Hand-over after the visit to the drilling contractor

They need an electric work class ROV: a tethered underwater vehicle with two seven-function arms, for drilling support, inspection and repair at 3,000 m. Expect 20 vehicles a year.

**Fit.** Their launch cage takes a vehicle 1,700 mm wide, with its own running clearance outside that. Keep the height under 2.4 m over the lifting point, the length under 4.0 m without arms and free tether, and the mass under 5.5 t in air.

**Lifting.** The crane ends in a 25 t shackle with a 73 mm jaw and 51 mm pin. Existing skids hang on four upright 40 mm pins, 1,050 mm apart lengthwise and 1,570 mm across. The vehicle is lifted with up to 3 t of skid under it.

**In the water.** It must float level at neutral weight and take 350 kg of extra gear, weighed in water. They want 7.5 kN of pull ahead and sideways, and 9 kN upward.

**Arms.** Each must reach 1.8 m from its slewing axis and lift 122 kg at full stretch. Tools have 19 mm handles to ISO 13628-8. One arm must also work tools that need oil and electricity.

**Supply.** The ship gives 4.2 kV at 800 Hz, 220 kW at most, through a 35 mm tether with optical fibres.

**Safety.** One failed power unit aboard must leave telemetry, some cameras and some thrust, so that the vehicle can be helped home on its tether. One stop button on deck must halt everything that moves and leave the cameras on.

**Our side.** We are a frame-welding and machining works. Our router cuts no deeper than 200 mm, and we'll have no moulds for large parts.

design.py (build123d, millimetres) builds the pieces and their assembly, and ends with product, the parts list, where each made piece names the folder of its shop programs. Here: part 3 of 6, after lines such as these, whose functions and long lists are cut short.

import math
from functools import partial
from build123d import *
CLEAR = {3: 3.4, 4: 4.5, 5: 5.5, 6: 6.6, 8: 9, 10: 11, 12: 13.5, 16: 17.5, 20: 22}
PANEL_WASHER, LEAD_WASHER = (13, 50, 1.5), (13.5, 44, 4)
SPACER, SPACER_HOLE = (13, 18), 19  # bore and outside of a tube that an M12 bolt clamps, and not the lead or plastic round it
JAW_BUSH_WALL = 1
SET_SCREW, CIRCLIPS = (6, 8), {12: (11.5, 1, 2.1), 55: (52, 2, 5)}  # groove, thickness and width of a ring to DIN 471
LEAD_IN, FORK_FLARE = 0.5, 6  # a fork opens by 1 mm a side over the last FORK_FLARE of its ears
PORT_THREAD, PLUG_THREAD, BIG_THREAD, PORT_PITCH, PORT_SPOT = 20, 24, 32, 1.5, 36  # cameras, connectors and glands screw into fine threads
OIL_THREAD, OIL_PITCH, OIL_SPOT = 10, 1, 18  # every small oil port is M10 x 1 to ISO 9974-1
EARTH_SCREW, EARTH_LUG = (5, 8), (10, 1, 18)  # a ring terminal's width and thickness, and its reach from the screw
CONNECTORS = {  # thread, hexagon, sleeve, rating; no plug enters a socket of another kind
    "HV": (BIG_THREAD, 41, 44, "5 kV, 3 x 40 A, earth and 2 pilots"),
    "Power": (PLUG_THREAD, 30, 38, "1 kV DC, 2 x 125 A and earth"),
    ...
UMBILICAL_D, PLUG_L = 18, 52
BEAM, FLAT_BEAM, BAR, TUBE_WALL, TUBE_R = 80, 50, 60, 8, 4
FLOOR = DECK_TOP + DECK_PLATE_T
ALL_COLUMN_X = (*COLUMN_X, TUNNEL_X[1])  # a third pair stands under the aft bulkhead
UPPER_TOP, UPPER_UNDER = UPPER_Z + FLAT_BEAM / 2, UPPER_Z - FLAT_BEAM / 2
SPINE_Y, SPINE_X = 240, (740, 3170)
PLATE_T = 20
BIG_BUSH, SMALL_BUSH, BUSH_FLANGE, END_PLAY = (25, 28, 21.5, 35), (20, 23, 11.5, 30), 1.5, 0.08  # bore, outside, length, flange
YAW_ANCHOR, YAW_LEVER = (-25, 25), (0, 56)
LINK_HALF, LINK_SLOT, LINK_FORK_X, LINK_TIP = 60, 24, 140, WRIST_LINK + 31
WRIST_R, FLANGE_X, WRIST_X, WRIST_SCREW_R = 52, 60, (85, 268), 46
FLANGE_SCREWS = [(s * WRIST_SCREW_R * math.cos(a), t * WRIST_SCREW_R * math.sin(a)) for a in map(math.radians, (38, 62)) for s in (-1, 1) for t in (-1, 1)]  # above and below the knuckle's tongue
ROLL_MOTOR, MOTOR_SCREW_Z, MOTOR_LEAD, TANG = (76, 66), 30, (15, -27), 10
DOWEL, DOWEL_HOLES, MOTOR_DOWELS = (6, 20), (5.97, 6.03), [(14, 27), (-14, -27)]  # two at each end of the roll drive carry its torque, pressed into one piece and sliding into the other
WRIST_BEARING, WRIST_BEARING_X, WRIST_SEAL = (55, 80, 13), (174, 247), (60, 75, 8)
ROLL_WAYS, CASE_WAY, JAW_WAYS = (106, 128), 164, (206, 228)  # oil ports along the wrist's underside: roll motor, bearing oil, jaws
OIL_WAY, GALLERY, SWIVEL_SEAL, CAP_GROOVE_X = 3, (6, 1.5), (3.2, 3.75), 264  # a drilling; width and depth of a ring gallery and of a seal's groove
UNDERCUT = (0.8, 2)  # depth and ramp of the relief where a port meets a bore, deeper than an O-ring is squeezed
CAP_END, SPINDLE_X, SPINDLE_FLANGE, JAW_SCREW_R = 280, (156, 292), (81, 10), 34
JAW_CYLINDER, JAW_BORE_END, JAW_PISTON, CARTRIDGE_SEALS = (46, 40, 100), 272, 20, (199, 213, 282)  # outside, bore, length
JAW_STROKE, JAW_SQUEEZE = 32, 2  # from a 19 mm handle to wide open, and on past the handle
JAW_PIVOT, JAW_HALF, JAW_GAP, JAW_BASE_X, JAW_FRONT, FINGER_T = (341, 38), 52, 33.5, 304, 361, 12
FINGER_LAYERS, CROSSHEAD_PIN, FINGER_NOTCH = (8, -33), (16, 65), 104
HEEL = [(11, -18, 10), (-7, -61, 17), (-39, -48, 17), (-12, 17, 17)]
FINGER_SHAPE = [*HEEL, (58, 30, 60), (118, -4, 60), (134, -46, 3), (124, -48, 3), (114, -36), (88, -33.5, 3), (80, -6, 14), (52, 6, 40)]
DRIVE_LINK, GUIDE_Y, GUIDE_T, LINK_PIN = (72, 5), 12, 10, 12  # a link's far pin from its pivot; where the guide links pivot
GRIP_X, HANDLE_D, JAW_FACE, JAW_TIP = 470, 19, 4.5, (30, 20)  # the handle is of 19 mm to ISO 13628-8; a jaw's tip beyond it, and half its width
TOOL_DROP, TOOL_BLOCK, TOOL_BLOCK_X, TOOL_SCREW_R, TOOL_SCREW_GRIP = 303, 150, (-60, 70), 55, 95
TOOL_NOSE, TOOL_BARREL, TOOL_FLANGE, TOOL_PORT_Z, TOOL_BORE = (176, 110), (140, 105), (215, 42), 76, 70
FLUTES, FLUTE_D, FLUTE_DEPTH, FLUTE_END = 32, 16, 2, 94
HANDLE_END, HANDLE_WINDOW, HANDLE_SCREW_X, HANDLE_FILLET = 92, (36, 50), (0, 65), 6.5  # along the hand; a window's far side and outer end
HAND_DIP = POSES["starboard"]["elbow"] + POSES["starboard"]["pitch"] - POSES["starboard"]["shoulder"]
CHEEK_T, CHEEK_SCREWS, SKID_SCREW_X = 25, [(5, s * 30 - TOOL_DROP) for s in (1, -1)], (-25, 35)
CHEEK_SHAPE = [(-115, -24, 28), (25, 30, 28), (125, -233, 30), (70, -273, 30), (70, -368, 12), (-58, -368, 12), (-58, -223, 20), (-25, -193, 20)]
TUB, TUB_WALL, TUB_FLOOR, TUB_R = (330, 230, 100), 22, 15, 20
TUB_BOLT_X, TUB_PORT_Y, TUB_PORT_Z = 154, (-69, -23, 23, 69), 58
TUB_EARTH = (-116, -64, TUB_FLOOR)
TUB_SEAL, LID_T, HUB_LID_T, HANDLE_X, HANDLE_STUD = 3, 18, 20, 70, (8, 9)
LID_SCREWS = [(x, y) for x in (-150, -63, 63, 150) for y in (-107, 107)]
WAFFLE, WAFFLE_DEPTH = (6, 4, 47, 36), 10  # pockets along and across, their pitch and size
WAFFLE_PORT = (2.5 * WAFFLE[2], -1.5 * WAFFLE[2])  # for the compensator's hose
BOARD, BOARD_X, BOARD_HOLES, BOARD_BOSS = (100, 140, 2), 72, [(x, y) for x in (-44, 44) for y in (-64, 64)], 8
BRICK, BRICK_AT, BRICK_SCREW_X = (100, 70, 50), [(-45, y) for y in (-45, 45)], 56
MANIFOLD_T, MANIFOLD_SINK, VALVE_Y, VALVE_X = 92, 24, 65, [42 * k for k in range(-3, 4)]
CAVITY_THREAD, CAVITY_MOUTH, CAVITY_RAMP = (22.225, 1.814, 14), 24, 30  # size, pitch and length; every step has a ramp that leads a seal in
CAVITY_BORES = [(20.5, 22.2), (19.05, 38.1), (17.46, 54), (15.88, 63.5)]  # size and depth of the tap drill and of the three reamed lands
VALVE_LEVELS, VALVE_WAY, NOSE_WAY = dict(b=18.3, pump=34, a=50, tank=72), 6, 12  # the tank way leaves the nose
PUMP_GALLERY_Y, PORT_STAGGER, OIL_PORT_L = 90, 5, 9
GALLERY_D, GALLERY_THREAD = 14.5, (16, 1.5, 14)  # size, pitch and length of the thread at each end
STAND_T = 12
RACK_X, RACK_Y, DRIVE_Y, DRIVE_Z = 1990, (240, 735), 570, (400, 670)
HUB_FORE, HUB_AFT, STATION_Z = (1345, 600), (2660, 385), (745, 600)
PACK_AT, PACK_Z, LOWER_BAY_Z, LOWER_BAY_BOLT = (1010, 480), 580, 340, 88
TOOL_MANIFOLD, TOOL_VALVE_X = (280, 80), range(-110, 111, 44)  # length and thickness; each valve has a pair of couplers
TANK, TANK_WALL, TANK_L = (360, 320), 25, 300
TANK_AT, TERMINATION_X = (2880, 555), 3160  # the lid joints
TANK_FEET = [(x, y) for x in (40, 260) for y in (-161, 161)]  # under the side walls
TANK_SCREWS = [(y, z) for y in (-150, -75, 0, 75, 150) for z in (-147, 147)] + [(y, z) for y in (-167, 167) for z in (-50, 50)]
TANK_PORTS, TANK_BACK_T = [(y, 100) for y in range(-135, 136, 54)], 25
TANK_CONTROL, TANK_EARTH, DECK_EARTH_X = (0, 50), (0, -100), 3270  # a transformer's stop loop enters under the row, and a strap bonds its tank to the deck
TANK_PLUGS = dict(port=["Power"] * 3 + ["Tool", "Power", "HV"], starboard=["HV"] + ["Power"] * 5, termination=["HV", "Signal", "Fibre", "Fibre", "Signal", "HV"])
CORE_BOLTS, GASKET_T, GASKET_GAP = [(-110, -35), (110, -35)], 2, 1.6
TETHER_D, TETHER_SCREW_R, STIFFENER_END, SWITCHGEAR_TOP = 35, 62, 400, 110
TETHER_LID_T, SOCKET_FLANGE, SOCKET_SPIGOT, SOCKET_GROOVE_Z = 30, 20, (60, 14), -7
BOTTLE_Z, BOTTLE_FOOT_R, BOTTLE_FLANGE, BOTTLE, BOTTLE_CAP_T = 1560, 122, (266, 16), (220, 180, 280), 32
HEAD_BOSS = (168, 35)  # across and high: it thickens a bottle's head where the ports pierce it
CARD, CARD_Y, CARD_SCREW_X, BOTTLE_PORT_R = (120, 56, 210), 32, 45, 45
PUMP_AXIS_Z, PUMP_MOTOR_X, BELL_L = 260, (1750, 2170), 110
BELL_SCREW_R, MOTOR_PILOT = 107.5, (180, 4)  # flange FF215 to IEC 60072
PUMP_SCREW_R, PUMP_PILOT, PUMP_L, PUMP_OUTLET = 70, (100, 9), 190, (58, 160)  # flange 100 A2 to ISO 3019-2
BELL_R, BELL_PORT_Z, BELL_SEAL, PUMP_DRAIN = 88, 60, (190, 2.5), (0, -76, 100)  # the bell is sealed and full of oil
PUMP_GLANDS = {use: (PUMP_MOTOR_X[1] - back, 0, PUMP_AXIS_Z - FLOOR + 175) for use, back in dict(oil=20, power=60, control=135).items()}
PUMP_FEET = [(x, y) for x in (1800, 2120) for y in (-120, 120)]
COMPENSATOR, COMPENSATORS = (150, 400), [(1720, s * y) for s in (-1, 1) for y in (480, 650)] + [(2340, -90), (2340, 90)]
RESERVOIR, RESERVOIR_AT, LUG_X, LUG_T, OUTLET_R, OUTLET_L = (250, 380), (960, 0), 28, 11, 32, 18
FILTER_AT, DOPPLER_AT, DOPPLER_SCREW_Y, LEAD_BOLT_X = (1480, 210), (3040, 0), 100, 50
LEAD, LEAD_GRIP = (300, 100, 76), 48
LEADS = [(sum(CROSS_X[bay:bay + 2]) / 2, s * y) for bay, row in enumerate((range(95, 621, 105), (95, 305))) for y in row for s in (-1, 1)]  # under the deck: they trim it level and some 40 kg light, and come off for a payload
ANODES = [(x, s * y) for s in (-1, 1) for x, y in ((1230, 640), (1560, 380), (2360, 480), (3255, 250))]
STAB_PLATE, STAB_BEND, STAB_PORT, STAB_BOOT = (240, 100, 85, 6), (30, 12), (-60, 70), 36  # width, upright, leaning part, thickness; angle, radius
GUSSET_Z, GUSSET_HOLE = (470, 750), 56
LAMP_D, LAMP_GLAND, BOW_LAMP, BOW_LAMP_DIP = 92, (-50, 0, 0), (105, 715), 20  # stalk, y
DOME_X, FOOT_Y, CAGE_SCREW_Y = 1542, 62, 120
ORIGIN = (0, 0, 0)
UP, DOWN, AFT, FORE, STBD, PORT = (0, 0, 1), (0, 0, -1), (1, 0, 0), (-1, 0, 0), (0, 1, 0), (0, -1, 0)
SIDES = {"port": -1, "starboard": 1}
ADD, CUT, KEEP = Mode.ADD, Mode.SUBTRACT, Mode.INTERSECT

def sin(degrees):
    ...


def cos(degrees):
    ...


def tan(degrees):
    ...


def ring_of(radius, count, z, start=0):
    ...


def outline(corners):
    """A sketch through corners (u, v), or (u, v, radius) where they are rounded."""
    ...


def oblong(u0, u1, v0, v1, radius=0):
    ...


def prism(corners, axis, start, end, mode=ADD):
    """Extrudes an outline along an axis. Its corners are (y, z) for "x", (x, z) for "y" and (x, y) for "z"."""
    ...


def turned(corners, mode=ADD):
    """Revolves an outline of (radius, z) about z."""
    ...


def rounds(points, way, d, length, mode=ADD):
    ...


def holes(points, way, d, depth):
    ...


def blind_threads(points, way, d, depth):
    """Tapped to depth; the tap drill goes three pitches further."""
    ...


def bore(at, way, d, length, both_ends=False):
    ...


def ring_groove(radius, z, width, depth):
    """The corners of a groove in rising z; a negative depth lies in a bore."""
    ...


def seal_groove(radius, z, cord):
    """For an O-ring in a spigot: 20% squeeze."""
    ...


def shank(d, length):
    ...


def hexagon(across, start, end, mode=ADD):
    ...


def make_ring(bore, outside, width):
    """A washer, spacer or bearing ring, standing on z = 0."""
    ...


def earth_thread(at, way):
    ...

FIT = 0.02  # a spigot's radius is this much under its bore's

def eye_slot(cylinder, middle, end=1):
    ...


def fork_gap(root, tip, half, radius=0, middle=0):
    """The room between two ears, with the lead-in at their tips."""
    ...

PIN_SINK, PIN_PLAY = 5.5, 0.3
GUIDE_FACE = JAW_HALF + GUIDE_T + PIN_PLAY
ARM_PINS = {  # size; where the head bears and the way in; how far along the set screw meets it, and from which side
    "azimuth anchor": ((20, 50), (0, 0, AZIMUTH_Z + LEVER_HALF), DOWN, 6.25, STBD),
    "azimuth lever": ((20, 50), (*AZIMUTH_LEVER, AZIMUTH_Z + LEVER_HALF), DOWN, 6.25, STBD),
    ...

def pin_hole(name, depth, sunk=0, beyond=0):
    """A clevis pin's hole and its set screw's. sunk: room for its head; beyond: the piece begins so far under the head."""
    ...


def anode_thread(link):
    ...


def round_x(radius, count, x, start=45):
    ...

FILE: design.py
def make_knuckle():
    half, (lx, ly) = LINK_SLOT - BUSH_FLANGE, YAW_LEVER
    with BuildPart() as knuckle:
        prism([(-23, -24, 22), (FLANGE_X, -34, 9.5), (FLANGE_X, -45), (WRIST_X[0], 0), (FLANGE_X, 45), (FLANGE_X, 34, 9.5), (32, 34, 12), (lx + 16, ly + 18, 16), (lx - 17, ly + 18, 16), (-23, 15, 20)], "z", -half, half)
        rounds([(FLANGE_X, 0, 0)], AFT, 2 * WRIST_R, WRIST_X[0] - FLANGE_X)
        prism(oblong(-60, lx + 26, *eye_slot("yaw", 0)), "y", -50, 90, CUT)
        bore((0, 0, -half), UP, SMALL_BUSH[1], 2 * half, True)
        pin_hole("yaw lever", 2 * half, PIN_SINK)
        holes([(FLANGE_X, *p) for p in (*FLANGE_SCREWS, MOTOR_LEAD)], AFT, CLEAR[6], 25)
        holes([(FLANGE_X, *p) for p in MOTOR_DOWELS], AFT, DOWEL_HOLES[0], 25)
        holes([(FLANGE_X, 0, s * MOTOR_SCREW_Z) for s in (-1, 1)], AFT, CLEAR[8], 25)
        anode_thread("knuckle")
    return knuckle.part


# the round pieces of the wrist stand along z, which is the knuckle's x
WRIST_PORTS = (*ROLL_WAYS, CASE_WAY, *JAW_WAYS)
GLAND_X = (WRIST_BEARING_X[0] + WRIST_BEARING[2], WRIST_BEARING_X[1])


def seals_round(ways):
    """One before, one between and one behind a pair of oil ways."""
    return [ways[0] + k * (ways[1] - ways[0]) / 2 for k in (-1, 1, 3)]


def sealed_galleries(radius, ways, seal):
    """The corners of the ring galleries of two oil ways and of their seals' grooves, in rising z."""
    grooves = [ring_groove(radius, z, GALLERY[0], math.copysign(GALLERY[1], seal[1])) for z in ways] + [ring_groove(radius, z, *seal) for z in seals_round(ways)]
    return [corner for groove in sorted(grooves, key=lambda g: g[0][1]) for corner in groove]


def undercuts(radius, ways, d):
    """The corners, in falling z, of the reliefs that let O-rings pass the cross holes of a bore untouched."""
    (deep, ramp), half = UNDERCUT, d / 2 + LEAD_IN
    return [corner for z in ways[::-1] for corner in ((radius, z + half + ramp), (radius + deep, z + half), (radius + deep, z - half), (radius, z - half - ramp))]


def make_wrist_housing():
    (z0, z1), motor, seat = WRIST_X, ROLL_MOTOR[0] / 2 + 0.05, WRIST_BEARING[1] / 2
    with BuildPart() as housing:
        turned([(motor + 1, z0), (WRIST_R - 1, z0), (WRIST_R, z0 + 1), (WRIST_R, z1 - 1), (WRIST_R - 1, z1), (seat + 1, z1), (seat, z1 - 2), *undercuts(seat, JAW_WAYS, OIL_THREAD),
                (seat, WRIST_BEARING_X[0]), (seat - 3.5, WRIST_BEARING_X[0]), (seat - 3.5, z0 + ROLL_MOTOR[1] + 3), (motor, z0 + ROLL_MOTOR[1] + 3), *undercuts(motor, ROLL_WAYS, OIL_THREAD), (motor, z0 + 2)])
        blind_threads([(*p, z0) for p in FLANGE_SCREWS], UP, 6, 13)
        blind_threads(ring_of(WRIST_SCREW_R, 4, z1, 45), DOWN, 6, 13)
        holes([(0, -WRIST_R, z) for z in WRIST_PORTS], STBD, OIL_SPOT, 1)
        holes([(0, -WRIST_R, z) for z in WRIST_PORTS], STBD, OIL_THREAD, 20)
    return housing.part


def make_wrist_cap():
    z0, spigot, seat = WRIST_X[1], WRIST_BEARING[1] / 2 - FIT, WRIST_SEAL[1] / 2
    bottom = WRIST_BEARING_X[1] + WRIST_BEARING[2]
    with BuildPart() as cap:
        turned([(seat - 1, bottom), (spigot - LEAD_IN, bottom), (spigot, bottom + LEAD_IN), *seal_groove(spigot, CAP_GROOVE_X, 2), (spigot, z0), (WRIST_R + 2, z0), (WRIST_R + 2, CAP_END - 1), (WRIST_R + 1, CAP_END), (seat + LEAD_IN, CAP_END),
                (seat, CAP_END - LEAD_IN), (seat, CAP_END - WRIST_SEAL[2] - LEAD_IN), (seat - 4, CAP_END - WRIST_SEAL[2] - LEAD_IN), (seat - 4, bottom + 1), (seat - 1, bottom + 1)])
        holes(ring_of(WRIST_SCREW_R, 4, z0, 45), UP, CLEAR[6], CAP_END - z0)
        holes(ring_of(WRIST_SCREW_R, 4, CAP_END, 45), DOWN, 11, 6.5)
    return cap.part


def make_spindle():
    (z0, z1), r, land, (flange, thick) = SPINDLE_X, WRIST_BEARING[0] / 2, WRIST_SEAL[0] / 2, SPINDLE_FLANGE
    groove, shoulder, seat, floor = WRIST_BEARING_X[0], WRIST_BEARING_X[1] + WRIST_BEARING[2], JAW_CYLINDER[0] / 2 + FIT, z1 - JAW_CYLINDER[2]
    with BuildPart() as spindle:
        turned([(0, z0), (r - 1, z0), (r, z0 + 3), *ring_groove(r, groove - 1.05, 2.1, r - CIRCLIPS[2 * r][0] / 2), (r, shoulder), (land - 1, shoulder), (land, shoulder + 3), (land, z1 - thick), (flange / 2, z1 - thick), (flange / 2, z1),
                (seat + LEAD_IN, z1), (seat, z1 - 2), *undercuts(seat, JAW_WAYS, OIL_WAY), (seat, floor), (10, floor), (10, floor - 8), (0, floor - 8)])
        prism(oblong(-r, r, -TANG / 2 - 0.05, TANG / 2 + 0.05), "z", z0, z0 + 11, CUT)
        holes(ring_of(JAW_SCREW_R, 4, z1, 45), DOWN, 6, thick)
        holes(ring_of(JAW_SCREW_R, 2, z1), DOWN, DOWEL_HOLES[0], thick)
        holes([(0, 0, z) for z in JAW_WAYS], STBD, OIL_WAY, r)  # from the swivel's galleries to the cartridge's
        holes([(0, 0, z0)], UP, OIL_WAY, floor - z0)  # vents the room behind the cartridge
    return spindle.part


def make_swivel_gland():
    """Stands between the bearings' outer rings, and hands the jaws' two oil ways from the housing to the turning spindle."""
    (z0, z1), inner, outer = GLAND_X, WRIST_BEARING[0] / 2 + 2 * FIT, WRIST_BEARING[1] / 2 - FIT
    end = lambda z, way: [(inner, z + 2 * way), (inner + LEAD_IN, z + way), (outer - 3.5, z + way), (outer - 3.5, z), (outer - LEAD_IN, z), (outer, z + way)]
    with BuildPart() as gland:
        turned([*end(z0, 1), *sealed_galleries(outer, JAW_WAYS, (2.8, 1.6)), *end(z1, -1)[::-1], *sealed_galleries(inner, JAW_WAYS, (SWIVEL_SEAL[0], -SWIVEL_SEAL[1]))[::-1]])
        holes([(0, 0, z) for z in JAW_WAYS], PORT, OIL_WAY, outer)
        holes([(0, outer - 5.2, z0)], UP, OIL_WAY, z1 - z0)  # leads the bearings' oil on to the front one
    return gland.part


def make_swivel_seal():
    r, (width, depth) = WRIST_BEARING[0] / 2, SWIVEL_SEAL
    with BuildPart() as ring:
        turned(oblong(r - 0.4, r + depth + 2 * FIT, 0.3 - width / 2, width / 2 - 0.3, 0.8))
    return ring.part


def make_roll_motor():
    z0, (d, length) = WRIST_X[0], ROLL_MOTOR
    with BuildPart() as motor:
        turned([(0, z0), (d / 2, z0), *sealed_galleries(d / 2, ROLL_WAYS, (2.8, 1.6)), (d / 2, z0 + length - 1), (d / 2 - 1, z0 + length), (0, z0 + length)])
        holes([(0, 0, z0 + length)], DOWN, 36.1, 30)
        holes([(s * MOTOR_SCREW_Z, 0, z0) for s in (-1, 1)], UP, 8, 20)
        hole, slot = (Vector(z, -y) for y, z in MOTOR_DOWELS)  # the slot takes up the scatter of the dowels' distance
        with BuildSketch(Plane.XY.offset(z0)):
            with Locations(hole):
                Circle(DOWEL_HOLES[1] / 2)
            SlotCenterPoint(slot, slot + slot.normalized() / 2, DOWEL_HOLES[1])
        extrude(amount=DOWEL[1] / 2 + 2, mode=CUT)
    return motor.part


def make_roll_shaft():
    z0 = WRIST_X[0] + ROLL_MOTOR[1] - 29.9
    with BuildPart() as shaft:
        rounds([(0, 0, z0)], UP, 36, SPINDLE_X[0] + 10 - z0)
        for s in (-1, 1):
            prism(oblong(-20, 20, *sorted((s * TANG / 2, s * 20))), "z", SPINDLE_X[0] - 0.5, SPINDLE_X[0] + 10, CUT)
    return shaft.part


CROSSHEAD_X = JAW_PIVOT[0] - JAW_STROKE / 2  # jaws shut on a handle


def make_jaw_cylinder():
    """The ring gallery feeds the piston's back, and the long waist its rod's side."""
    (outside, inside, length), z1, (first, second, third) = JAW_CYLINDER, SPINDLE_X[1], CARTRIDGE_SEALS
    r, z0, room = outside / 2, z1 - length, JAW_STROKE + JAW_SQUEEZE + JAW_PISTON + 0.1
    waist = ring_groove(r, (second + third) / 2, third - second - 10, 0.6)
    with BuildPart() as barrel:
        turned([(0, z0), (r - 1, z0), (r, z0 + 1), *seal_groove(r, first, 2), *ring_groove(r, JAW_WAYS[0], *GALLERY), *seal_groove(r, second, 2), *waist, *seal_groove(r, third, 2), (r, z1), (0, z1)])
        holes([(0, 0, JAW_BORE_END + 0.05)], DOWN, inside, room)
        holes([(0, 0, z1)], DOWN, 14.1, 30)
        holes([(0, 0, JAW_WAYS[0]), (0, 0, JAW_BORE_END - 2)], STBD, OIL_WAY, r)
        holes([(0, 0, JAW_WAYS[0] - 2)], UP, 2 * OIL_WAY, 20)
    return barrel.part


def make_jaw_rod():
    start = JAW_BORE_END - JAW_STROKE - JAW_PISTON
    with BuildPart() as rod:
        rounds([(0, 0, start)], UP, JAW_CYLINDER[1] - 0.1, JAW_PISTON)
        rounds([(0, 0, start)], UP, 14, CROSSHEAD_X - start)
        rounds([(0, -7, CROSSHEAD_X)], STBD, 28, 14)
        holes([(0, -7, CROSSHEAD_X)], STBD, CROSSHEAD_PIN[0] - 0.03, 14)  # the pin is pressed in
    return rod.part


# jaw pieces: x along the hand, y the way they open, z along their pins
def make_jaw_body():
    (px, py), x0 = JAW_PIVOT, SPINDLE_X[1]
    with BuildPart() as body:
        prism([(x0, 0), (JAW_FRONT, 0), (JAW_FRONT, py + 21, 16), (px - 14, py + 21, 20), (x0, 42)], "z", -JAW_HALF, JAW_HALF)
        prism(fork_gap(JAW_BASE_X, JAW_FRONT, JAW_GAP), "y", 0, 70, CUT)
        pin_hole("finger", 2 * JAW_HALF, PIN_SINK)
        for name in ("first guide", "second guide"):
            pin_hole(name, JAW_HALF, beyond=GUIDE_FACE - JAW_HALF)
        add(body.part.rotate(Axis.X, 180))
        holes([(x0, 0, 0)], AFT, 33, JAW_BASE_X - x0)
        holes(round_x(JAW_SCREW_R, 4, x0), AFT, CLEAR[6], JAW_BASE_X - x0)
        holes(round_x(JAW_SCREW_R, 4, JAW_BASE_X), FORE, 11, 6.5)
        holes(round_x(JAW_SCREW_R, 2, x0, 0), AFT, DOWEL_HOLES[1], JAW_BASE_X - x0)
        holes([(CROSSHEAD_X, 0, -JAW_HALF)], UP, CROSSHEAD_PIN[0] + 1, 2 * JAW_HALF)  # the crosshead pin goes in and out here
        anode_thread("jaw body")
    return body.part


FINGER_PIN = ARM_PINS["finger"][0][0]
FINGER_RING = (FINGER_PIN + 2 * JAW_BUSH_WALL + 0.3, 26)  # the bushes pass through it


def make_jaw_bush(d):
    """Pressed in 0.03 tight."""
    inner, outer = d / 2 + 0.015, d / 2 + 0.015 + JAW_BUSH_WALL
    with BuildPart() as bush:
        turned([(inner + 0.3, 0), (outer - 0.3, 0), (outer, 0.6), (outer, FINGER_T - 0.6), (outer - 0.3, FINGER_T), (inner + 0.3, FINGER_T), (inner, FINGER_T - 0.3), (inner, 0.3)])
    return bush.part


def heeled(shape):
    """A plate that pivots on its origin, with a slot in its heel for the crosshead pin."""
    pin = Vector(-JAW_STROKE / 2, -JAW_PIVOT[1])
    prism(shape, "z", 0, FINGER_T)
    holes([(0, 0, 0)], UP, FINGER_PIN + 2 * JAW_BUSH_WALL, FINGER_T)
    with BuildSketch() as slot:
        SlotCenterPoint(pin - pin.normalized(), pin + pin.normalized() * 1.3, CROSSHEAD_PIN[0] + 0.3)
    extrude(slot.sketch, amount=FINGER_T, dir=UP, mode=CUT)


def make_finger():
    with BuildPart() as finger:
        heeled(FINGER_SHAPE)
        holes([(FINGER_NOTCH, -JAW_PIVOT[1], 0)], UP, HANDLE_D, FINGER_T)  # where the fingers cross, they clamp a handle
    return finger.part


def make_drive_link():
    x, y = DRIVE_LINK
    with BuildPart() as link:
        heeled([*HEEL, (x + 13, y + 13, 12), (x + 13, y - 13, 12)])
        holes([(x, y, 0)], UP, LINK_PIN + 2 * JAW_BUSH_WALL, FINGER_T)
    return link.part


def make_finger_hub():
    return make_ring(*FINGER_RING, FINGER_LAYERS[0] - FINGER_LAYERS[1] - FINGER_T)


def make_finger_spacer():
    return make_ring(*FINGER_RING, JAW_GAP - FINGER_LAYERS[0] - FINGER_T - 1)


def make_guide_link():
    with BuildPart() as link:
        with BuildSketch():
            SlotCenterPoint(Vector(DRIVE_LINK) / 2, DRIVE_LINK, 22)
        extrude(amount=GUIDE_T)
        holes([(0, 0, 0), (*DRIVE_LINK, 0)], UP, LINK_PIN + 0.03, GUIDE_T)
    return link.part


JAW_PIN = (JAW_PIVOT[0] + DRIVE_LINK[0], JAW_PIVOT[1] + DRIVE_LINK[1])
JAW_GUIDE_PIN = (JAW_PIN[0], GUIDE_Y + DRIVE_LINK[1])


def make_parallel_jaw():
    """A T-shaped groove takes a handle's bar and shank, so that a tool can't swing."""
    (x, y), tip, half = JAW_PIN, GRIP_X + JAW_TIP[0], HANDLE_D / 2 + 0.2
    bar, far = (GRIP_X - half, GRIP_X + half), 2 * JAW_HALF
    side = [(bar[0], far), (bar[1], far), (bar[1], half, HANDLE_FILLET), (tip + 10, half)]
    with BuildPart() as jaw:
        prism([(x - 15, JAW_FACE), (tip, JAW_FACE), (tip, 19), (x + 22, y + 15, 10), (x - 15, y + 15, 14)], "z", -JAW_HALF, JAW_HALF)
        prism(fork_gap(x + 20, x - 15, JAW_GAP, 6.5), "y", 0, 70, CUT)
        for s in (-1, 1):
            prism(oblong(GRIP_X - 30, tip, *sorted((s * JAW_TIP[1], s * JAW_HALF))), "y", 0, 70, CUT)
        prism([(c[0], s * c[1], *c[2:]) for s in (1, -1) for c in side[::s]], "y", 0, HANDLE_D / 2, CUT)
        for at in (JAW_PIN, JAW_GUIDE_PIN):
            bore((*at, JAW_HALF), DOWN, LINK_PIN, 2 * JAW_HALF, True)
    return jaw.part


# ================================================================ tool changer
def make_tool_block():
    half, (x0, x1) = TOOL_BLOCK / 2, TOOL_BLOCK_X
    with BuildPart() as block:
        prism(oblong(-half, half, -half, half, 14), "x", x0, x1)
        holes([(x0, 0, 0)], AFT, TOOL_BORE, x1 - x0)
        blind_threads(round_x(TOOL_SCREW_R, 4, x0), AFT, 8, 20)
        blind_threads(round_x(TOOL_SCREW_R, 4, x1), FORE, 8, 20)
        for s in (-1, 1):
            blind_threads([(x, s * half, z + TOOL_DROP) for x, z in CHEEK_SCREWS], (0, -s, 0), 10, 20)
        blind_threads([(x, 0, -half) for x in SKID_SCREW_X], UP, 8, 18)
    return block.part


TOOL_SEAT_R, COUPLER_GROOVE = 70, (65, 7, 2)  # height, width and depth of the groove that two set screws enter from below
COUPLER_LOCKS = [Vector(-cos(30), s * sin(30), 0) for s in (-1, 1)]


def make_tool_nose():
    r, length = TOOL_NOSE[0] / 2, TOOL_NOSE[1]
    with BuildPart() as nose:
        turned([(TOOL_BORE / 2, 0), (r - 8, 0), (r - 8, 14), (r, 16), (r, length, 8), (TOOL_SEAT_R + 4, length), (TOOL_SEAT_R, length - 6), (TOOL_SEAT_R, 20), (TOOL_BORE / 2, 20)])
        holes(ring_of(TOOL_SCREW_R, 4, 0, 45), UP, CLEAR[8], 20)
        for way in COUPLER_LOCKS:
            holes([way * r + Vector(0, 0, COUPLER_GROOVE[0])], -way, SET_SCREW[0], r - TOOL_SEAT_R + 1)
    return nose.part


def make_tool_coupler():
    """The mating head: a latch ring round two oil couplers, two guide pins and an electric contact. Its umbilical is moulded into its back."""
    top, r = TOOL_NOSE[1] - 6, TOOL_SEAT_R + 0.04
    with BuildPart() as head:
        turned([(0, 0), (14, 0), (20, 30), (66, 30), (66, 20), (r, 20), *ring_groove(r, *COUPLER_GROOVE), (r, top), (58, top), (54, top - 30), (0, top - 30)])
        rounds(ring_of(34, 4, top - 30), UP, 20, 18)
        rounds([(0, 0, top - 30)], UP, 26, 26)
        holes(ring_of(64, 12, top), DOWN, 7, 3)
    return head.part


def make_tool_barrel():
    """Its bore floods: only the moulded umbilical lies in it."""
    r, length, (flange, thick) = TOOL_BARREL[0] / 2, TOOL_BARREL[1], TOOL_FLANGE
    end, ball = length + thick, FLUTE_D / 2
    with BuildPart(mode=Mode.PRIVATE) as flute:
        turned([(0, -ball), (ball, -ball), (ball, FLUTE_END + ball, ball), (0, FLUTE_END + ball)])
    with BuildPart() as barrel:
        turned([(TOOL_BORE / 2, 0), (r, 0), (r, length), (flange / 2 - 14, length), (flange / 2 - 14, length + 14), (flange / 2, length + 16), (flange / 2, end, 6), (TOOL_BORE / 2, end)])
        with PolarLocations(r + ball - FLUTE_DEPTH, FLUTES, 180 / FLUTES):
            add(flute.part, mode=CUT)
        holes(ring_of(TOOL_SCREW_R, 4, 0, 45), UP, CLEAR[8], end)
        holes(ring_of(TOOL_SCREW_R, 4, end, 45), DOWN, 14, end - TOOL_SCREW_GRIP)
        holes([(r, 0, TOOL_PORT_Z)], FORE, 48, 7)
        holes([(r, 0, TOOL_PORT_Z)], FORE, BIG_THREAD, 45)
    return barrel.part


def make_umbilical_gland():
    with BuildPart() as gland:
        shank(BIG_THREAD, 14)
        hexagon(36, 0, 10)
        turned([(0, 10), (17, 10), (17, 34, 8), (0, 34)])
        holes([(0, 0, -14)], UP, UMBILICAL_D, 48)
    return gland.part


HANDLE_SCREWS = [(-x * cos(HAND_DIP), -x * sin(HAND_DIP)) for x in HANDLE_SCREW_X]


def make_tool_cheek():
    with BuildPart() as cheek:
        prism(CHEEK_SHAPE, "z", 0, CHEEK_T)
        holes([(*p, 0) for p in CHEEK_SCREWS + HANDLE_SCREWS], UP, CLEAR[10], CHEEK_T)
    return cheek.part


def make_tool_handle():
    """A plate in the plane of the jaws, x along the hand: two windows leave a T of 19 mm bar and shank."""
    half, bar = TOOL_BLOCK / 2, HANDLE_D / 2
    with BuildPart() as handle:
        prism(oblong(-bar, HANDLE_END, -half, half), "z", -bar, bar)
        for s in (-1, 1):
            prism(oblong(bar, HANDLE_WINDOW[0], *sorted((s * bar, s * HANDLE_WINDOW[1])), HANDLE_FILLET), "z", -bar, bar, CUT)
            blind_threads([(x, s * half, 0) for x in HANDLE_SCREW_X], (0, -s, 0), 10, 18)
    return handle.part

def make_tool_skid():
    with BuildPart() as skid:
        prism(oblong(-58, 130, -60, 60, 12), "z", 0, PLATE_T)
        holes([(x, 0, 0) for x in SKID_SCREW_X], UP, CLEAR[8], PLATE_T)
        holes([(x, y, 0) for x in range(-28, 110, 42) for y in (-31, 31)], UP, 22, PLATE_T)
    return skid.part


# ================================================================ modules
def tub_plan(inset):
    return oblong(inset - TUB[0] / 2, TUB[0] / 2 - inset, inset - TUB[1] / 2, TUB[1] / 2 - inset, max(TUB_R - inset / 2, 10) if inset else 8)


def seal_path():
    inset = TUB_WALL - 5
    return oblong(inset - TUB[0] / 2, TUB[0] / 2 - inset, inset - TUB[1] / 2, TUB[1] / 2 - inset, 17)


BOARD_SCREWS = [(BOARD_X + x, y) for x, y in BOARD_HOLES]
BRICK_SCREWS = [(x + s * BRICK_SCREW_X, y) for x, y in BRICK_AT for s in (-1, 1)]


def make_tub():
    high, path = TUB[2], outline(seal_path())
    with BuildPart() as tub:
        prism(tub_plan(0), "z", 0, high)
        prism(oblong(TUB_WALL - TUB[0] / 2, TUB[0] / 2 - TUB_WALL, TUB_WALL - TUB[1] / 2, TUB[1] / 2 - TUB_WALL, 12), "z", TUB_FLOOR, high, CUT)
        rounds([(*p, TUB_FLOOR) for p in BOARD_SCREWS], UP, 7, BOARD_BOSS)
        extrude(Pos(0, 0, high) * (offset(path, 0.7 * TUB_SEAL, mode=Mode.PRIVATE) - offset(path, -0.7 * TUB_SEAL, mode=Mode.PRIVATE)), amount=0.8 * TUB_SEAL, dir=DOWN, mode=CUT)
        blind_threads([(*p, high) for p in LID_SCREWS], DOWN, 6, 15)
        blind_threads([(*p, TUB_FLOOR + BOARD_BOSS) for p in BOARD_SCREWS], DOWN, 3, 8)
        blind_threads([(*p, TUB_FLOOR) for p in BRICK_SCREWS], DOWN, 5, 9)
        blind_threads([(s * TUB_BOLT_X, 0, 0) for s in (-1, 1)], UP, 12, 22)
        holes([(-TUB[0] / 2, y, TUB_PORT_Z) for y in TUB_PORT_Y], AFT, PLUG_THREAD, TUB_WALL)
        holes([(TUB[0] / 2, 0, TUB_PORT_Z)], FORE, OIL_THREAD, TUB_WALL)
        earth_thread(TUB_EARTH, DOWN)
    return tub.part


def make_tub_seal():
    path = outline(seal_path()).outer_wire()
    with BuildPart() as ring:
        with BuildSketch(Plane(path @ 0, z_dir=path % 0)):
            Circle(TUB_SEAL / 2)
        sweep(path=path)
    return ring.part


def lid_blank(thick):
    prism(tub_plan(0), "z", 0, thick)
    holes([(*p, 0) for p in LID_SCREWS], UP, CLEAR[6], thick)


def make_waffle_lid():
    along, across, pitch, size = WAFFLE
    with BuildPart() as lid:
        lid_blank(LID_T)
        with BuildSketch(Plane.XY.offset(LID_T)):
            with GridLocations(pitch, pitch, along, across):
                RectangleRounded(size, size, 7)
        extrude(amount=-WAFFLE_DEPTH, mode=CUT)
        holes([(*WAFFLE_PORT, 0)], UP, OIL_THREAD, LID_T)
    return lid.part


def make_hub_lid():
    with BuildPart() as lid:
        lid_blank(HUB_LID_T)
        blind_threads([(s * HANDLE_X, 0, HUB_LID_T) for s in (-1, 1)], DOWN, HANDLE_STUD[0], HANDLE_STUD[1] + 2)
    return lid.part


def make_lid_handle():
    with BuildPart() as handle:
        shank(*HANDLE_STUD)
        rounds([(0, 0, 0)], UP, 22, 16)
        prism(oblong(-8, 8, -40, 40, 7), "z", 12, 22)
    return handle.part


def bare_board():
    with BuildPart() as board:
        prism(oblong(-BOARD[0] / 2, BOARD[0] / 2, -BOARD[1] / 2, BOARD[1] / 2), "z", 0, BOARD[2])
        holes([(*p, 0) for p in BOARD_HOLES], UP, 3.2, BOARD[2])
    return board.part


def make_gate_board():
    return bare_board()


def make_switch_board():
    return bare_board()


def make_valve_board():
    return bare_board()


def brick_studs(count):
    return [(-35, 12 * k - 6 * (count - 1), BRICK[2] - 15) for k in range(count)]


BRICK_HEADER, CAN_HEADER = (36, 0, BRICK[2] - 14), (10, 0, BRICK[2] - 14)


def make_brick(terminals, headers=(BRICK_HEADER,)):
    """A potted unit on a heat plate, with its terminals on top."""
    length, width, high = BRICK
    with BuildPart() as brick:
        prism(oblong(-BRICK_SCREW_X - 7, BRICK_SCREW_X + 7, -width / 2, width / 2, 4), "z", 0, 5)
        prism(oblong(-length / 2, length / 2, -width / 2, width / 2, 4), "z", 5, high - 20)
        rounds(brick_studs(terminals), DOWN, 8, 5)
        for x, _, top in headers:
            prism(oblong(x - 6, x + 6, -15, 15), "z", high - 20, top)
        holes([(s * BRICK_SCREW_X, 0, 0) for s in (-1, 1)], UP, CLEAR[5], 5)
    return brick.part


def valve_ports(valves):
    return [(x + s * PORT_STAGGER, TUB[1] / 2, VALVE_LEVELS[line]) for x in valves for line, s in (("b", -1), ("a", 1))]


def pump_ways(valves):
    """The plugged mouths of the drillings from the pump gallery to each cavity."""
    return [(x, TUB[1] / 2, VALVE_LEVELS["pump"]) for x in valves]


def gallery_ends(end, length=TUB[0]):
    return [(end * length / 2, y, VALVE_LEVELS[line]) for line, y in (("pump", PUMP_GALLERY_Y), ("tank", VALVE_Y))]


def cavity_ramps():
    """For each ramp its larger and smaller radius and its depth, from the mouth in."""
    steps = [(CAVITY_MOUTH, 0), *CAVITY_BORES]
    return [(wide / 2, narrow / 2, z) for (wide, z), (narrow, _) in zip(steps, steps[1:])]


def valve_ways(valves, length):
    """Cavities from the z = 0 face, work ports in the +y face, and pump and tank galleries that are threaded at both ends."""
    lands = [corner for wide, narrow, z in cavity_ramps() for corner in ((wide, z), (narrow, z + (wide - narrow) / tan(CAVITY_RAMP)))]
    (nose, depth), seats, mouths = CAVITY_BORES[-1], [(x, VALVE_Y, 0) for x in valves], valve_ports(valves) + pump_ways(valves)
    with BuildPart(mode=Mode.PRIVATE) as cavity:
        turned([(0, 0), *lands, (nose / 2, depth), (0, depth)])
        rounds([ORIGIN], UP, CAVITY_THREAD[0], CAVITY_THREAD[2])
    with Locations(*seats):
        add(cavity.part, mode=CUT)
    holes(seats, UP, NOSE_WAY, VALVE_LEVELS["tank"])
    holes(mouths, PORT, OIL_THREAD, OIL_PORT_L)
    holes(mouths, PORT, OIL_THREAD - OIL_PITCH, OIL_PORT_L + 3 * OIL_PITCH)
    holes(mouths, PORT, VALVE_WAY, TUB[1] / 2 - VALVE_Y)
    holes(gallery_ends(-1, length), AFT, GALLERY_D, length)
    for end in (-1, 1):
        holes(gallery_ends(end, length), (-end, 0, 0), GALLERY_THREAD[0], GALLERY_THREAD[2])


def make_valve_manifold():
    with BuildPart() as block:
        lid_blank(MANIFOLD_T)
        holes([(*p, MANIFOLD_T) for p in LID_SCREWS], DOWN, 11, MANIFOLD_SINK)
        valve_ways(VALVE_X, TUB[0])
    return block.part


VALVE_TOP = 52


def make_valve():
    """A stepped cage whose three sealed lands part the four ways; it is waisted between them."""
    (thread_d, _, thread_l), cage = CAVITY_THREAD, []
    for (_, start), (d, _) in zip(CAVITY_BORES, CAVITY_BORES[1:]):
        land = d / 2 - FIT
        cage += [(land - 1.5, -start - 2), (land, -start - 2), (land, -start - 8), (land - 2.3, -start - 8)]
    with BuildPart() as valve:
        turned([(0, 0), (thread_d / 2, 0), (thread_d / 2, 2 - thread_l), (cage[0][0], 2 - thread_l), *cage[:-1], (0, cage[-1][1])])
        hexagon(25.4, 0, 8)
        rounds([(0, 0, 8)], UP, 32, VALVE_TOP - 8)
    return valve.part


def make_hose_fitting(elbow=False):
    """The thread points to -z; an elbow's hose leaves along +x."""
    with BuildPart() as fitting:
        shank(OIL_THREAD, 8)
        hexagon(14, 0, 6)
        rounds([(0, 0, 6)], UP, 11, 16)
        if elbow:
            rounds([(0, 0, 16)], AFT, 10, 14)
        else:
            rounds([(0, 0, 14)], UP, 19, 24)
    return fitting.part


def make_supply_fitting():
    with BuildPart() as fitting:
        shank(GALLERY_THREAD[0], 12)
        hexagon(22, 0, 8)
        turned([(0, 8), (8, 8), (8, 14), (11, 14), (11, 38), (0, 38)])
    return fitting.part


TOOL_BACK_Y = TUB[1] / 2 - TOOL_MANIFOLD[1]


def make_tool_manifold():
    """Drilled like a valve manifold: its couplers stand on the +y face, and its valves hang under it."""
    length = TOOL_MANIFOLD[0]
    with BuildPart() as block:
        prism(oblong(-length / 2, length / 2, TOOL_BACK_Y, TUB[1] / 2, 8), "z", 0, MANIFOLD_T)
        valve_ways(TOOL_VALVE_X, length)
        blind_threads([(s * LOWER_BAY_BOLT, TOOL_BACK_Y, MANIFOLD_T / 2) for s in (-1, 1)], STBD, 12, 22)
    return block.part


def make_inertial_unit():
    with BuildPart() as unit:
        prism(oblong(-120, 120, -75, 75, 15), "z", 0, 140)
        prism(oblong(-125, 125, -80, 80, 18), "z", 140, 155)
        rounds([(-120, 0, 70)], FORE, 26, 40)
        holes([(s * LOWER_BAY_BOLT, 0, 0) for s in (-1, 1)], UP, 12, 25)
    return unit.part


def stand(shape, windows, bolts):
    with BuildPart() as plate:
        prism(shape, "z", 0, STAND_T)
        for window in windows:
            prism(window, "z", 0, STAND_T, CUT)
        holes([(*p, 0) for p in bolts], UP, CLEAR[12], STAND_T)
    return plate.part


def tub_bolts(middle, heights):
    return [(middle + s * TUB_BOLT_X, z) for s in (-1, 1) for z in heights]


def make_drive_rack():
    y0, y1 = RACK_Y
    shape = [(y0, FLOOR), (385, FLOOR), (385, 280, 20), (y1 - 2, 280), (y1 + 8, 300), (y1 + 8, UPPER_UNDER - 15), (y0 + 60, UPPER_UNDER - 15), (y0 + 60, UPPER_UNDER), (y0, UPPER_UNDER)]
    return stand(shape, [oblong(DRIVE_Y - 110, DRIVE_Y + 110, z - 70, z + 70, 30) for z in DRIVE_Z] + [oblong(y0 + 45, 365, 340, 800, 30)], tub_bolts(DRIVE_Y, DRIVE_Z))


def make_hub_stand():
    shape = [(-110, FLOOR), (110, FLOOR), (110, 300, 30), (178, 540, 30), (178, STATION_Z[0] + 40, 15), (-178, STATION_Z[0] + 40, 15), (-178, 540, 30), (-110, 300, 30)]
    return stand(shape, [[(-70, 135, 15), (70, 135, 15), (0, 275, 15)], [(0, 315, 20), (125, 545, 20), (-125, 545, 20)], oblong(-115, 115, 590, 745, 20)], tub_bolts(0, STATION_Z))


def make_pack_stand():
    return stand([(-178, FLOOR), (178, FLOOR), (178, PACK_Z + 50, 15), (-178, PACK_Z + 50, 15)], [oblong(-130, 130, 140, 270, 30), oblong(-115, 115, 410, 580, 30)],
                 tub_bolts(0, [PACK_Z]) + [(s * LOWER_BAY_BOLT, LOWER_BAY_Z) for s in (-1, 1)])


def make_post_gusset():
    """A pierced cable bar on the inner face of a stern post."""
    length = GUSSET_Z[1] - GUSSET_Z[0]
    with BuildPart() as plate:
        prism([(0, 0), (100, 0, 10), (100, length, 10), (0, length)], "z", 0, STAND_T)
        holes([(52, length * k / 6, 0) for k in (1, 3, 5)], UP, GUSSET_HOLE, STAND_T)
    return plate.part


def make_stab_plate():
    """Takes the umbilical of a tool; drawn with its upright part along y."""
    width, upright, leaning, thick = STAB_PLATE
    angle, radius = STAB_BEND
    with BuildPart() as plate:
        with BuildSketch(Plane.YZ.offset(-width / 2)):
            bend = lambda r: (upright + r * tan(angle / 2), r - radius, r)
            tip = lambda r: (upright + r * sin(angle) + leaning * cos(angle), r * cos(angle) - radius - leaning * sin(angle))
            add(outline([(0, 0), bend(radius), tip(radius), tip(radius + thick), bend(radius + thick), (0, thick)]))
        extrude(amount=width, dir=AFT)
        holes([(*STAB_PORT, 0)], UP, BIG_THREAD, thick)
    return plate.part


# ================================================================ tanks: x from the lid's joint into the tank
def tank_plan(inset=0, radius=12):
    return oblong(inset - TANK[0] / 2, TANK[0] / 2 - inset, inset - TANK[1] / 2, TANK[1] / 2 - inset, radius)


def make_tank_shell():
    with BuildPart() as shell:
        prism(tank_plan(), "x", 0, TANK_L)
        prism(tank_plan(TANK_WALL, 0), "x", 0, TANK_L, CUT)
        blind_threads([(0, *p) for p in TANK_SCREWS], AFT, 8, 18)
        blind_threads([(*p, -TANK[1] / 2) for p in TANK_FEET], UP, 12, 18)
        holes([(TANK_L / 2, 0, TANK[1] / 2)], DOWN, OIL_THREAD, TANK_WALL)
    return shell.part


def tank_back(tank):
    with BuildPart() as plate:
        prism(tank_plan(10), "z", 0, TANK_BACK_T)
        for at, kind in zip(TANK_PORTS, TANK_PLUGS[tank]):
            holes([(*at, 0)], UP, CONNECTORS[kind][0], TANK_BACK_T)
        blind_threads([(*p, 0) for p in CORE_BOLTS], UP, 10, 12)
        if tank in SIDES:
            holes([(*TANK_CONTROL, 0)], UP, PLUG_THREAD, TANK_BACK_T)
            earth_thread((*TANK_EARTH, TANK_BACK_T), DOWN)
    return plate.part


def make_port_tank_back():
    return tank_back("port")


def make_starboard_tank_back():
    return tank_back("starboard")


def make_termination_tank_back():
    return tank_back("termination")


def tank_cover(thick):
    prism(tank_plan(1), "z", 0, thick)
    holes([(*p, 0) for p in TANK_SCREWS], UP, CLEAR[8], thick)


def make_tank_lid():
    with BuildPart() as lid:
        tank_cover(PLATE_T)
    return lid.part


def make_tether_lid():
    with BuildPart() as lid:
        tank_cover(TETHER_LID_T)
        bore((0, 0, TETHER_LID_T), DOWN, SOCKET_SPIGOT[0], TETHER_LID_T)
        blind_threads(ring_of(TETHER_SCREW_R, 4, TETHER_LID_T, 45), DOWN, 12, 18)
    return lid.part


def make_tank_gasket():
    with BuildPart() as gasket:
        tank_cover(GASKET_T)
        prism(tank_plan(TANK_WALL, 3), "z", 0, GASKET_T, CUT)
    return gasket.part


def make_transformer():
    """Core, coils, rectifier and breakers on one earthed frame; z runs from the tank's back toward its lid."""
    with BuildPart() as unit:
        prism(oblong(-150, 150, -130, 25), "z", 0, 30)
        prism(oblong(-150, 150, -130, 55), "z", 210, 240)
        rounds([(x, -35, 30) for x in (-100, 0, 100)], UP, 98, 180)
        prism(oblong(-130, 130, 55, 75), "z", 60, 240)
        prism(oblong(-150, 150, -130, -90), "z", 30, 210)
        holes([(*p, 0) for p in CORE_BOLTS], UP, CLEAR[10], 240)
    return unit.part


def make_switchgear():
    with BuildPart() as unit:
        prism(oblong(-140, 140, -120, 55, 8), "z", 0, 10)
        rounds([(x, -60, 10) for x in (-60, 0, 60)], UP, 54, 130)
        prism(oblong(-85, 85, -20, 50, 5), "z", 10, SWITCHGEAR_TOP)
        holes([(*p, 0) for p in CORE_BOLTS], UP, CLEAR[10], 10)
    return unit.part


SOCKET_BORE = [(TETHER_D / 2 + 1, 140), (TETHER_D / 2 + 1, 110), (24, -SOCKET_SPIGOT[1])]


def make_tether_socket():
    """Its spigot is sealed in the lid."""
    r, end = SOCKET_SPIGOT[0] / 2 - 0.05, -SOCKET_SPIGOT[1]
    with BuildPart() as socket:
        turned([(r - 1, end), (r, end + 1), *seal_groove(r, SOCKET_GROOVE_Z, 2.5), (r, 0), (80, 0), (80, SOCKET_FLANGE), (44, SOCKET_FLANGE, 6), (36, 110), (30, 110), (30, 140), *SOCKET_BORE])
        holes(ring_of(TETHER_SCREW_R, 4, 0, 45), UP, CLEAR[12], SOCKET_FLANGE)
    return socket.part


def make_tether_potting():
    """Holds the tether's aramid in the socket's cone, and seals it on the jacket."""
    with BuildPart() as resin:
        turned([*[(r - FIT, z) for r, z in SOCKET_BORE], (TETHER_D / 2, SOCKET_BORE[-1][1]), (TETHER_D / 2, SOCKET_BORE[0][1])])
    return resin.part


def make_bend_stiffener():
    with BuildPart() as cone:
        turned([(30.1, 110), (42, 110), (42, 150), (23, STIFFENER_END), (TETHER_D / 2 + 0.5, STIFFENER_END), (TETHER_D / 2 + 0.5, 140), (30.1, 140)])
    return cone.part


def make_termination_floor():
    with BuildPart() as plate:
        prism(oblong(TERMINATION_X - TANK_L, TERMINATION_X, BEAM / 2 - SPINE_Y, SPINE_Y - BEAM / 2, 10), "z", 0, STAND_T)
        holes([(TERMINATION_X - x, y, 0) for x, y in TANK_FEET], UP, CLEAR[12], STAND_T)
        prism(oblong(TERMINATION_X - 230, TERMINATION_X - 70, -90, 90, 30), "z", 0, STAND_T, CUT)
    return plate.part


# ================================================================ telemetry bottles
BOTTLE_SCREW_R = (BOTTLE[0] + BOTTLE[1]) / 4
CARD_SCREWS = [(s * CARD_SCREW_X, t * CARD_Y) for s in (-1, 1) for t in (-1, 1)]


def make_bottle():
    outer, inner, length = BOTTLE[0] / 2, BOTTLE[1] / 2, BOTTLE[2]
    with BuildPart() as tube:
        turned([(inner + 1, 0), (outer, 0), (outer, length), (inner + 1, length), (inner, length - 2), (inner, 2)])
        blind_threads(ring_of(BOTTLE_SCREW_R, 4, 0), UP, 8, 20)
        blind_threads(ring_of(BOTTLE_SCREW_R, 4, length), DOWN, 8, 20)
    return tube.part


def bottle_cap():
    spigot = BOTTLE[1] / 2 - 2 * FIT
    turned([(0, -BOTTLE_CAP_T), (BOTTLE[0] / 2 - 1, -BOTTLE_CAP_T), (BOTTLE[0] / 2, 1 - BOTTLE_CAP_T), (BOTTLE[0] / 2, 0), (spigot, 0), *seal_groove(spigot, 8, 3), (spigot, 14), (spigot - 1, 15), (0, 15)])
    holes(ring_of(BOTTLE_SCREW_R, 4, 0), DOWN, CLEAR[8], BOTTLE_CAP_T)
    holes(ring_of(BOTTLE_SCREW_R, 4, -BOTTLE_CAP_T), UP, 14, 9)


def make_bottle_foot():
    with BuildPart() as cap:
        bottle_cap()
        turned(oblong(BOTTLE[0] / 2 - 2, BOTTLE_FLANGE[0] / 2, -BOTTLE_CAP_T, BOTTLE_FLANGE[1] - BOTTLE_CAP_T))
        holes(ring_of(BOTTLE_FOOT_R, 4, -BOTTLE_CAP_T, 45), UP, CLEAR[10], BOTTLE_FLANGE[1])
        blind_threads([(*p, 15) for p in CARD_SCREWS], DOWN, 6, 14)
    return cap.part


def make_bottle_head():
    with BuildPart() as cap:
        bottle_cap()
        rounds([ORIGIN], UP, *HEAD_BOSS)
        holes(ring_of(BOTTLE_PORT_R, 4, HEAD_BOSS[1], 45), DOWN, PLUG_THREAD - PORT_PITCH, BOTTLE_CAP_T + HEAD_BOSS[1])
        holes(ring_of(BOTTLE_PORT_R, 4, -BOTTLE_CAP_T, 45), UP, PLUG_THREAD, 18)
    return cap.part


def make_card():
    """A cased computer or switch that stands on two lugs."""
    width, thick, high = CARD
    with BuildPart() as unit:
        prism(oblong(-width / 2, width / 2, -thick / 2, thick / 2, 8), "z", 0, 8)
        prism(oblong(-35, 35, -thick / 2, thick / 2, 3), "z", 8, high)
        holes([(s * CARD_SCREW_X, 0, 0) for s in (-1, 1)], UP, CLEAR[6], 8)
    return unit.part


# ================================================================ deck gear, each on z = 0
def make_pump_motor():
    (x0, x1), z = PUMP_MOTOR_X, PUMP_AXIS_Z - FLOOR
    with BuildPart() as motor:
        rounds([(x0, 0, z)], AFT, 260, x1 - x0)
        rounds([(x0 + 40 * k, 0, z) for k in range(1, 10)], AFT, 280, 10)
        for x in sorted({p[0] for p in PUMP_FEET}):
            prism([(-145, 0), (145, 0), (145, 20), (90, 20), (80, z - 60), (-80, z - 60), (-90, 20), (-145, 20)], "x", x - 25, x + 25)
        rounds([(x0, 0, z)], FORE, 38, 50)
        rounds([(x0, 0, z)], FORE, MOTOR_PILOT[0] - 2 * FIT, MOTOR_PILOT[1])
        for use, d in dict(oil=19, power=50, control=28).items():
            rounds([PUMP_GLANDS[use]], DOWN, d, 55)
        holes([(*p, 0) for p in PUMP_FEET], UP, CLEAR[12], 20)
        holes([(x0, u, z + v) for u, v, _ in ring_of(BELL_SCREW_R, 4, 0, 45)], AFT, 12, 25)
    return motor.part


BELL_CHAMFER = 1.32 * BELL_SEAL[1]  # squeezes an O-ring into the corner of the pump's pilot


def make_bell_housing():
    """Its -y side is on top."""
    motor, recess, pump, (ring, cord) = MOTOR_PILOT[0] / 2, MOTOR_PILOT[1] + 1, PUMP_PILOT[0] / 2, BELL_SEAL
    port = [(0, -BELL_R, BELL_PORT_Z)]
    with BuildPart() as bell:
        turned([(pump, recess), (motor, recess), (motor, LEAD_IN), (motor + LEAD_IN, 0), (122, 0), (122, 16), (BELL_R, 16, 6), (BELL_R, BELL_L), (pump + BELL_CHAMFER, BELL_L), (pump, BELL_L - BELL_CHAMFER)])
        turned(oblong(ring / 2 - 0.25 * cord, ring / 2 + 1.25 * cord, 0, 0.8 * cord), CUT)
        holes(ring_of(BELL_SCREW_R, 4, 0, 45), UP, CLEAR[12], 16)
        blind_threads(ring_of(PUMP_SCREW_R, 2, BELL_L), DOWN, 12, 24)
        holes(port, STBD, OIL_SPOT, 1)
        holes(port, STBD, OIL_THREAD, 1 + OIL_PORT_L)
        holes(port, STBD, OIL_THREAD - OIL_PITCH, BELL_R)
    return bell.part


def make_coupling():
    with BuildPart() as coupling:
        turned([(19, 7), (42, 7), (42, BELL_L - 12), (12.5, BELL_L - 12), (12.5, 55), (19, 55)])
    return coupling.part


def make_pump():
    with BuildPart() as pump:
        prism([(-92, -18, 14), (0, -66, 40), (92, -18, 14), (92, 18, 14), (0, 66, 40), (-92, 18, 14)], "z", 0, 16)
        rounds([(0, 0, 16)], UP, 112, 120)
        prism(oblong(-PUMP_OUTLET[0], PUMP_OUTLET[0], -62, 62, 10), "z", 136, PUMP_L)
        rounds([(0, 0, 0)], DOWN, PUMP_PILOT[0] - 2 * FIT, PUMP_PILOT[1])
        rounds([(0, 0, 0)], DOWN, 25, 52)
        rounds([(PUMP_OUTLET[0], 0, PUMP_OUTLET[1])], AFT, 30, 20)
        rounds([PUMP_DRAIN], STBD, 24, 25)
        holes(ring_of(PUMP_SCREW_R, 2, 0), UP, CLEAR[12], 16)
    return pump.part


def oil_outlets(d):
    return [(-OUTLET_L, y, d / 2 + 8 + z) for y, z, _ in ring_of(OUTLET_R, 5, 0, 90)]


def make_compensator(d, length):
    """A spring-loaded oil store lying along x, with a lug at each end."""
    z = d / 2 + 8
    with BuildPart() as unit:
        rounds([(0, 0, z)], AFT, d, length)
        fillet(unit.edges().filter_by(GeomType.CIRCLE), 22)
        rounds([(x, 0, z) for x in (40, length - 60)], AFT, d + 12, 20)
        rounds(oil_outlets(d), AFT, 16, OUTLET_L)
        prism(oblong(-40, length + 40, -25, 25, 8), "z", 0, LUG_T)
        holes([(x, 0, 0) for x in (-LUG_X, length + LUG_X)], UP, CLEAR[10], LUG_T)
    return unit.part


def footed(spread=FOOT_Y):
    prism(oblong(-18, 18, -spread - 12, spread + 12, 6), "z", 0, 8)
    holes([(0, s * spread, 0) for s in (-1, 1)], UP, CLEAR[8], 8)


def make_filter():
    with BuildPart() as unit:
        footed()
        turned([(0, 8), (40, 8), (40, 210), (44, 210), (44, 260, 6), (0, 260)])
    return unit.part


def make_doppler_log():
    with BuildPart() as unit:
        footed(DOPPLER_SCREW_Y)
        turned([(0, -60), (50, -60), (72, -40), (72, 150, 10), (14, 150), (14, 180), (0, 180)])
    return unit.part


def make_lead():
    with BuildPart() as block:
        prism(oblong(-LEAD[0] / 2, LEAD[0] / 2, -LEAD[1] / 2, LEAD[1] / 2, 8), "z", 0, LEAD[2])
        holes([(s * LEAD_BOLT_X, 0, 0) for s in (-1, 1)], UP, SPACER_HOLE, LEAD[2])
        holes([(s * LEAD_BOLT_X, 0, LEAD_GRIP) for s in (-1, 1)], UP, LEAD_WASHER[1] + 2, LEAD[2])
    return block.part


def make_anode():
    with BuildPart() as disc:
        turned([(5.5, 0), (60, 0), (56, 21), (51, 26), (16, 26), (16, 8), (5.5, 8)])
    return disc.part


TANK_BOLTS = [(TANK_AT[0] + x, s * TANK_AT[1] + y) for x, y in TANK_FEET for s in (-1, 1)]
DECK_HOLES = {  # those of a screw's own size are tapped
    CLEAR[12]: TANK_BOLTS + [(x + s * LEAD_BOLT_X, y) for x, y in LEADS for s in (-1, 1)],
    12: PUMP_FEET,
    10: ANODES + [(x + u, y) for (_, length), places in ((COMPENSATOR, COMPENSATORS), (RESERVOIR, [RESERVOIR_AT])) for x, y in places for u in (-LUG_X, length + LUG_X)],
    8: [(x, y + s * spread) for (x, y), spread in ((FILTER_AT, FOOT_Y), (DOPPLER_AT, DOPPLER_SCREW_Y)) for s in (-1, 1)],
    EARTH_SCREW[0]: [(DECK_EARTH_X, s * TANK_AT[1]) for s in (-1, 1)],
    150: [DOPPLER_AT],
}
DECK_FEET = [(x, s * (y + k)) for s in (-1, 1) for x, y, half in ((*PACK_AT, 180), (RACK_X, 310, 90), (*HUB_FORE, 90), *((x, SPINE_Y, 60) for x in ALL_COLUMN_X)) for k in range(-half, half + 1, 30)] + [
    (HUB_AFT[0], s * HUB_AFT[1]) for s in (-1, 1)] + [(DOPPLER_AT[0], y) for y in (-60, 60)]


# ================================================================ lamps, cameras and sensors: they look along +x
def lamp_head():
    r = LAMP_D / 2
    revolve(outline([(LAMP_GLAND[0], 0), (LAMP_GLAND[0], 12), (-34, 12), (-34, r - 12), (8, r - 8), (14, r), (40, r), (40, r - 6), (36, r - 6), (36, 0)]), Axis.X)
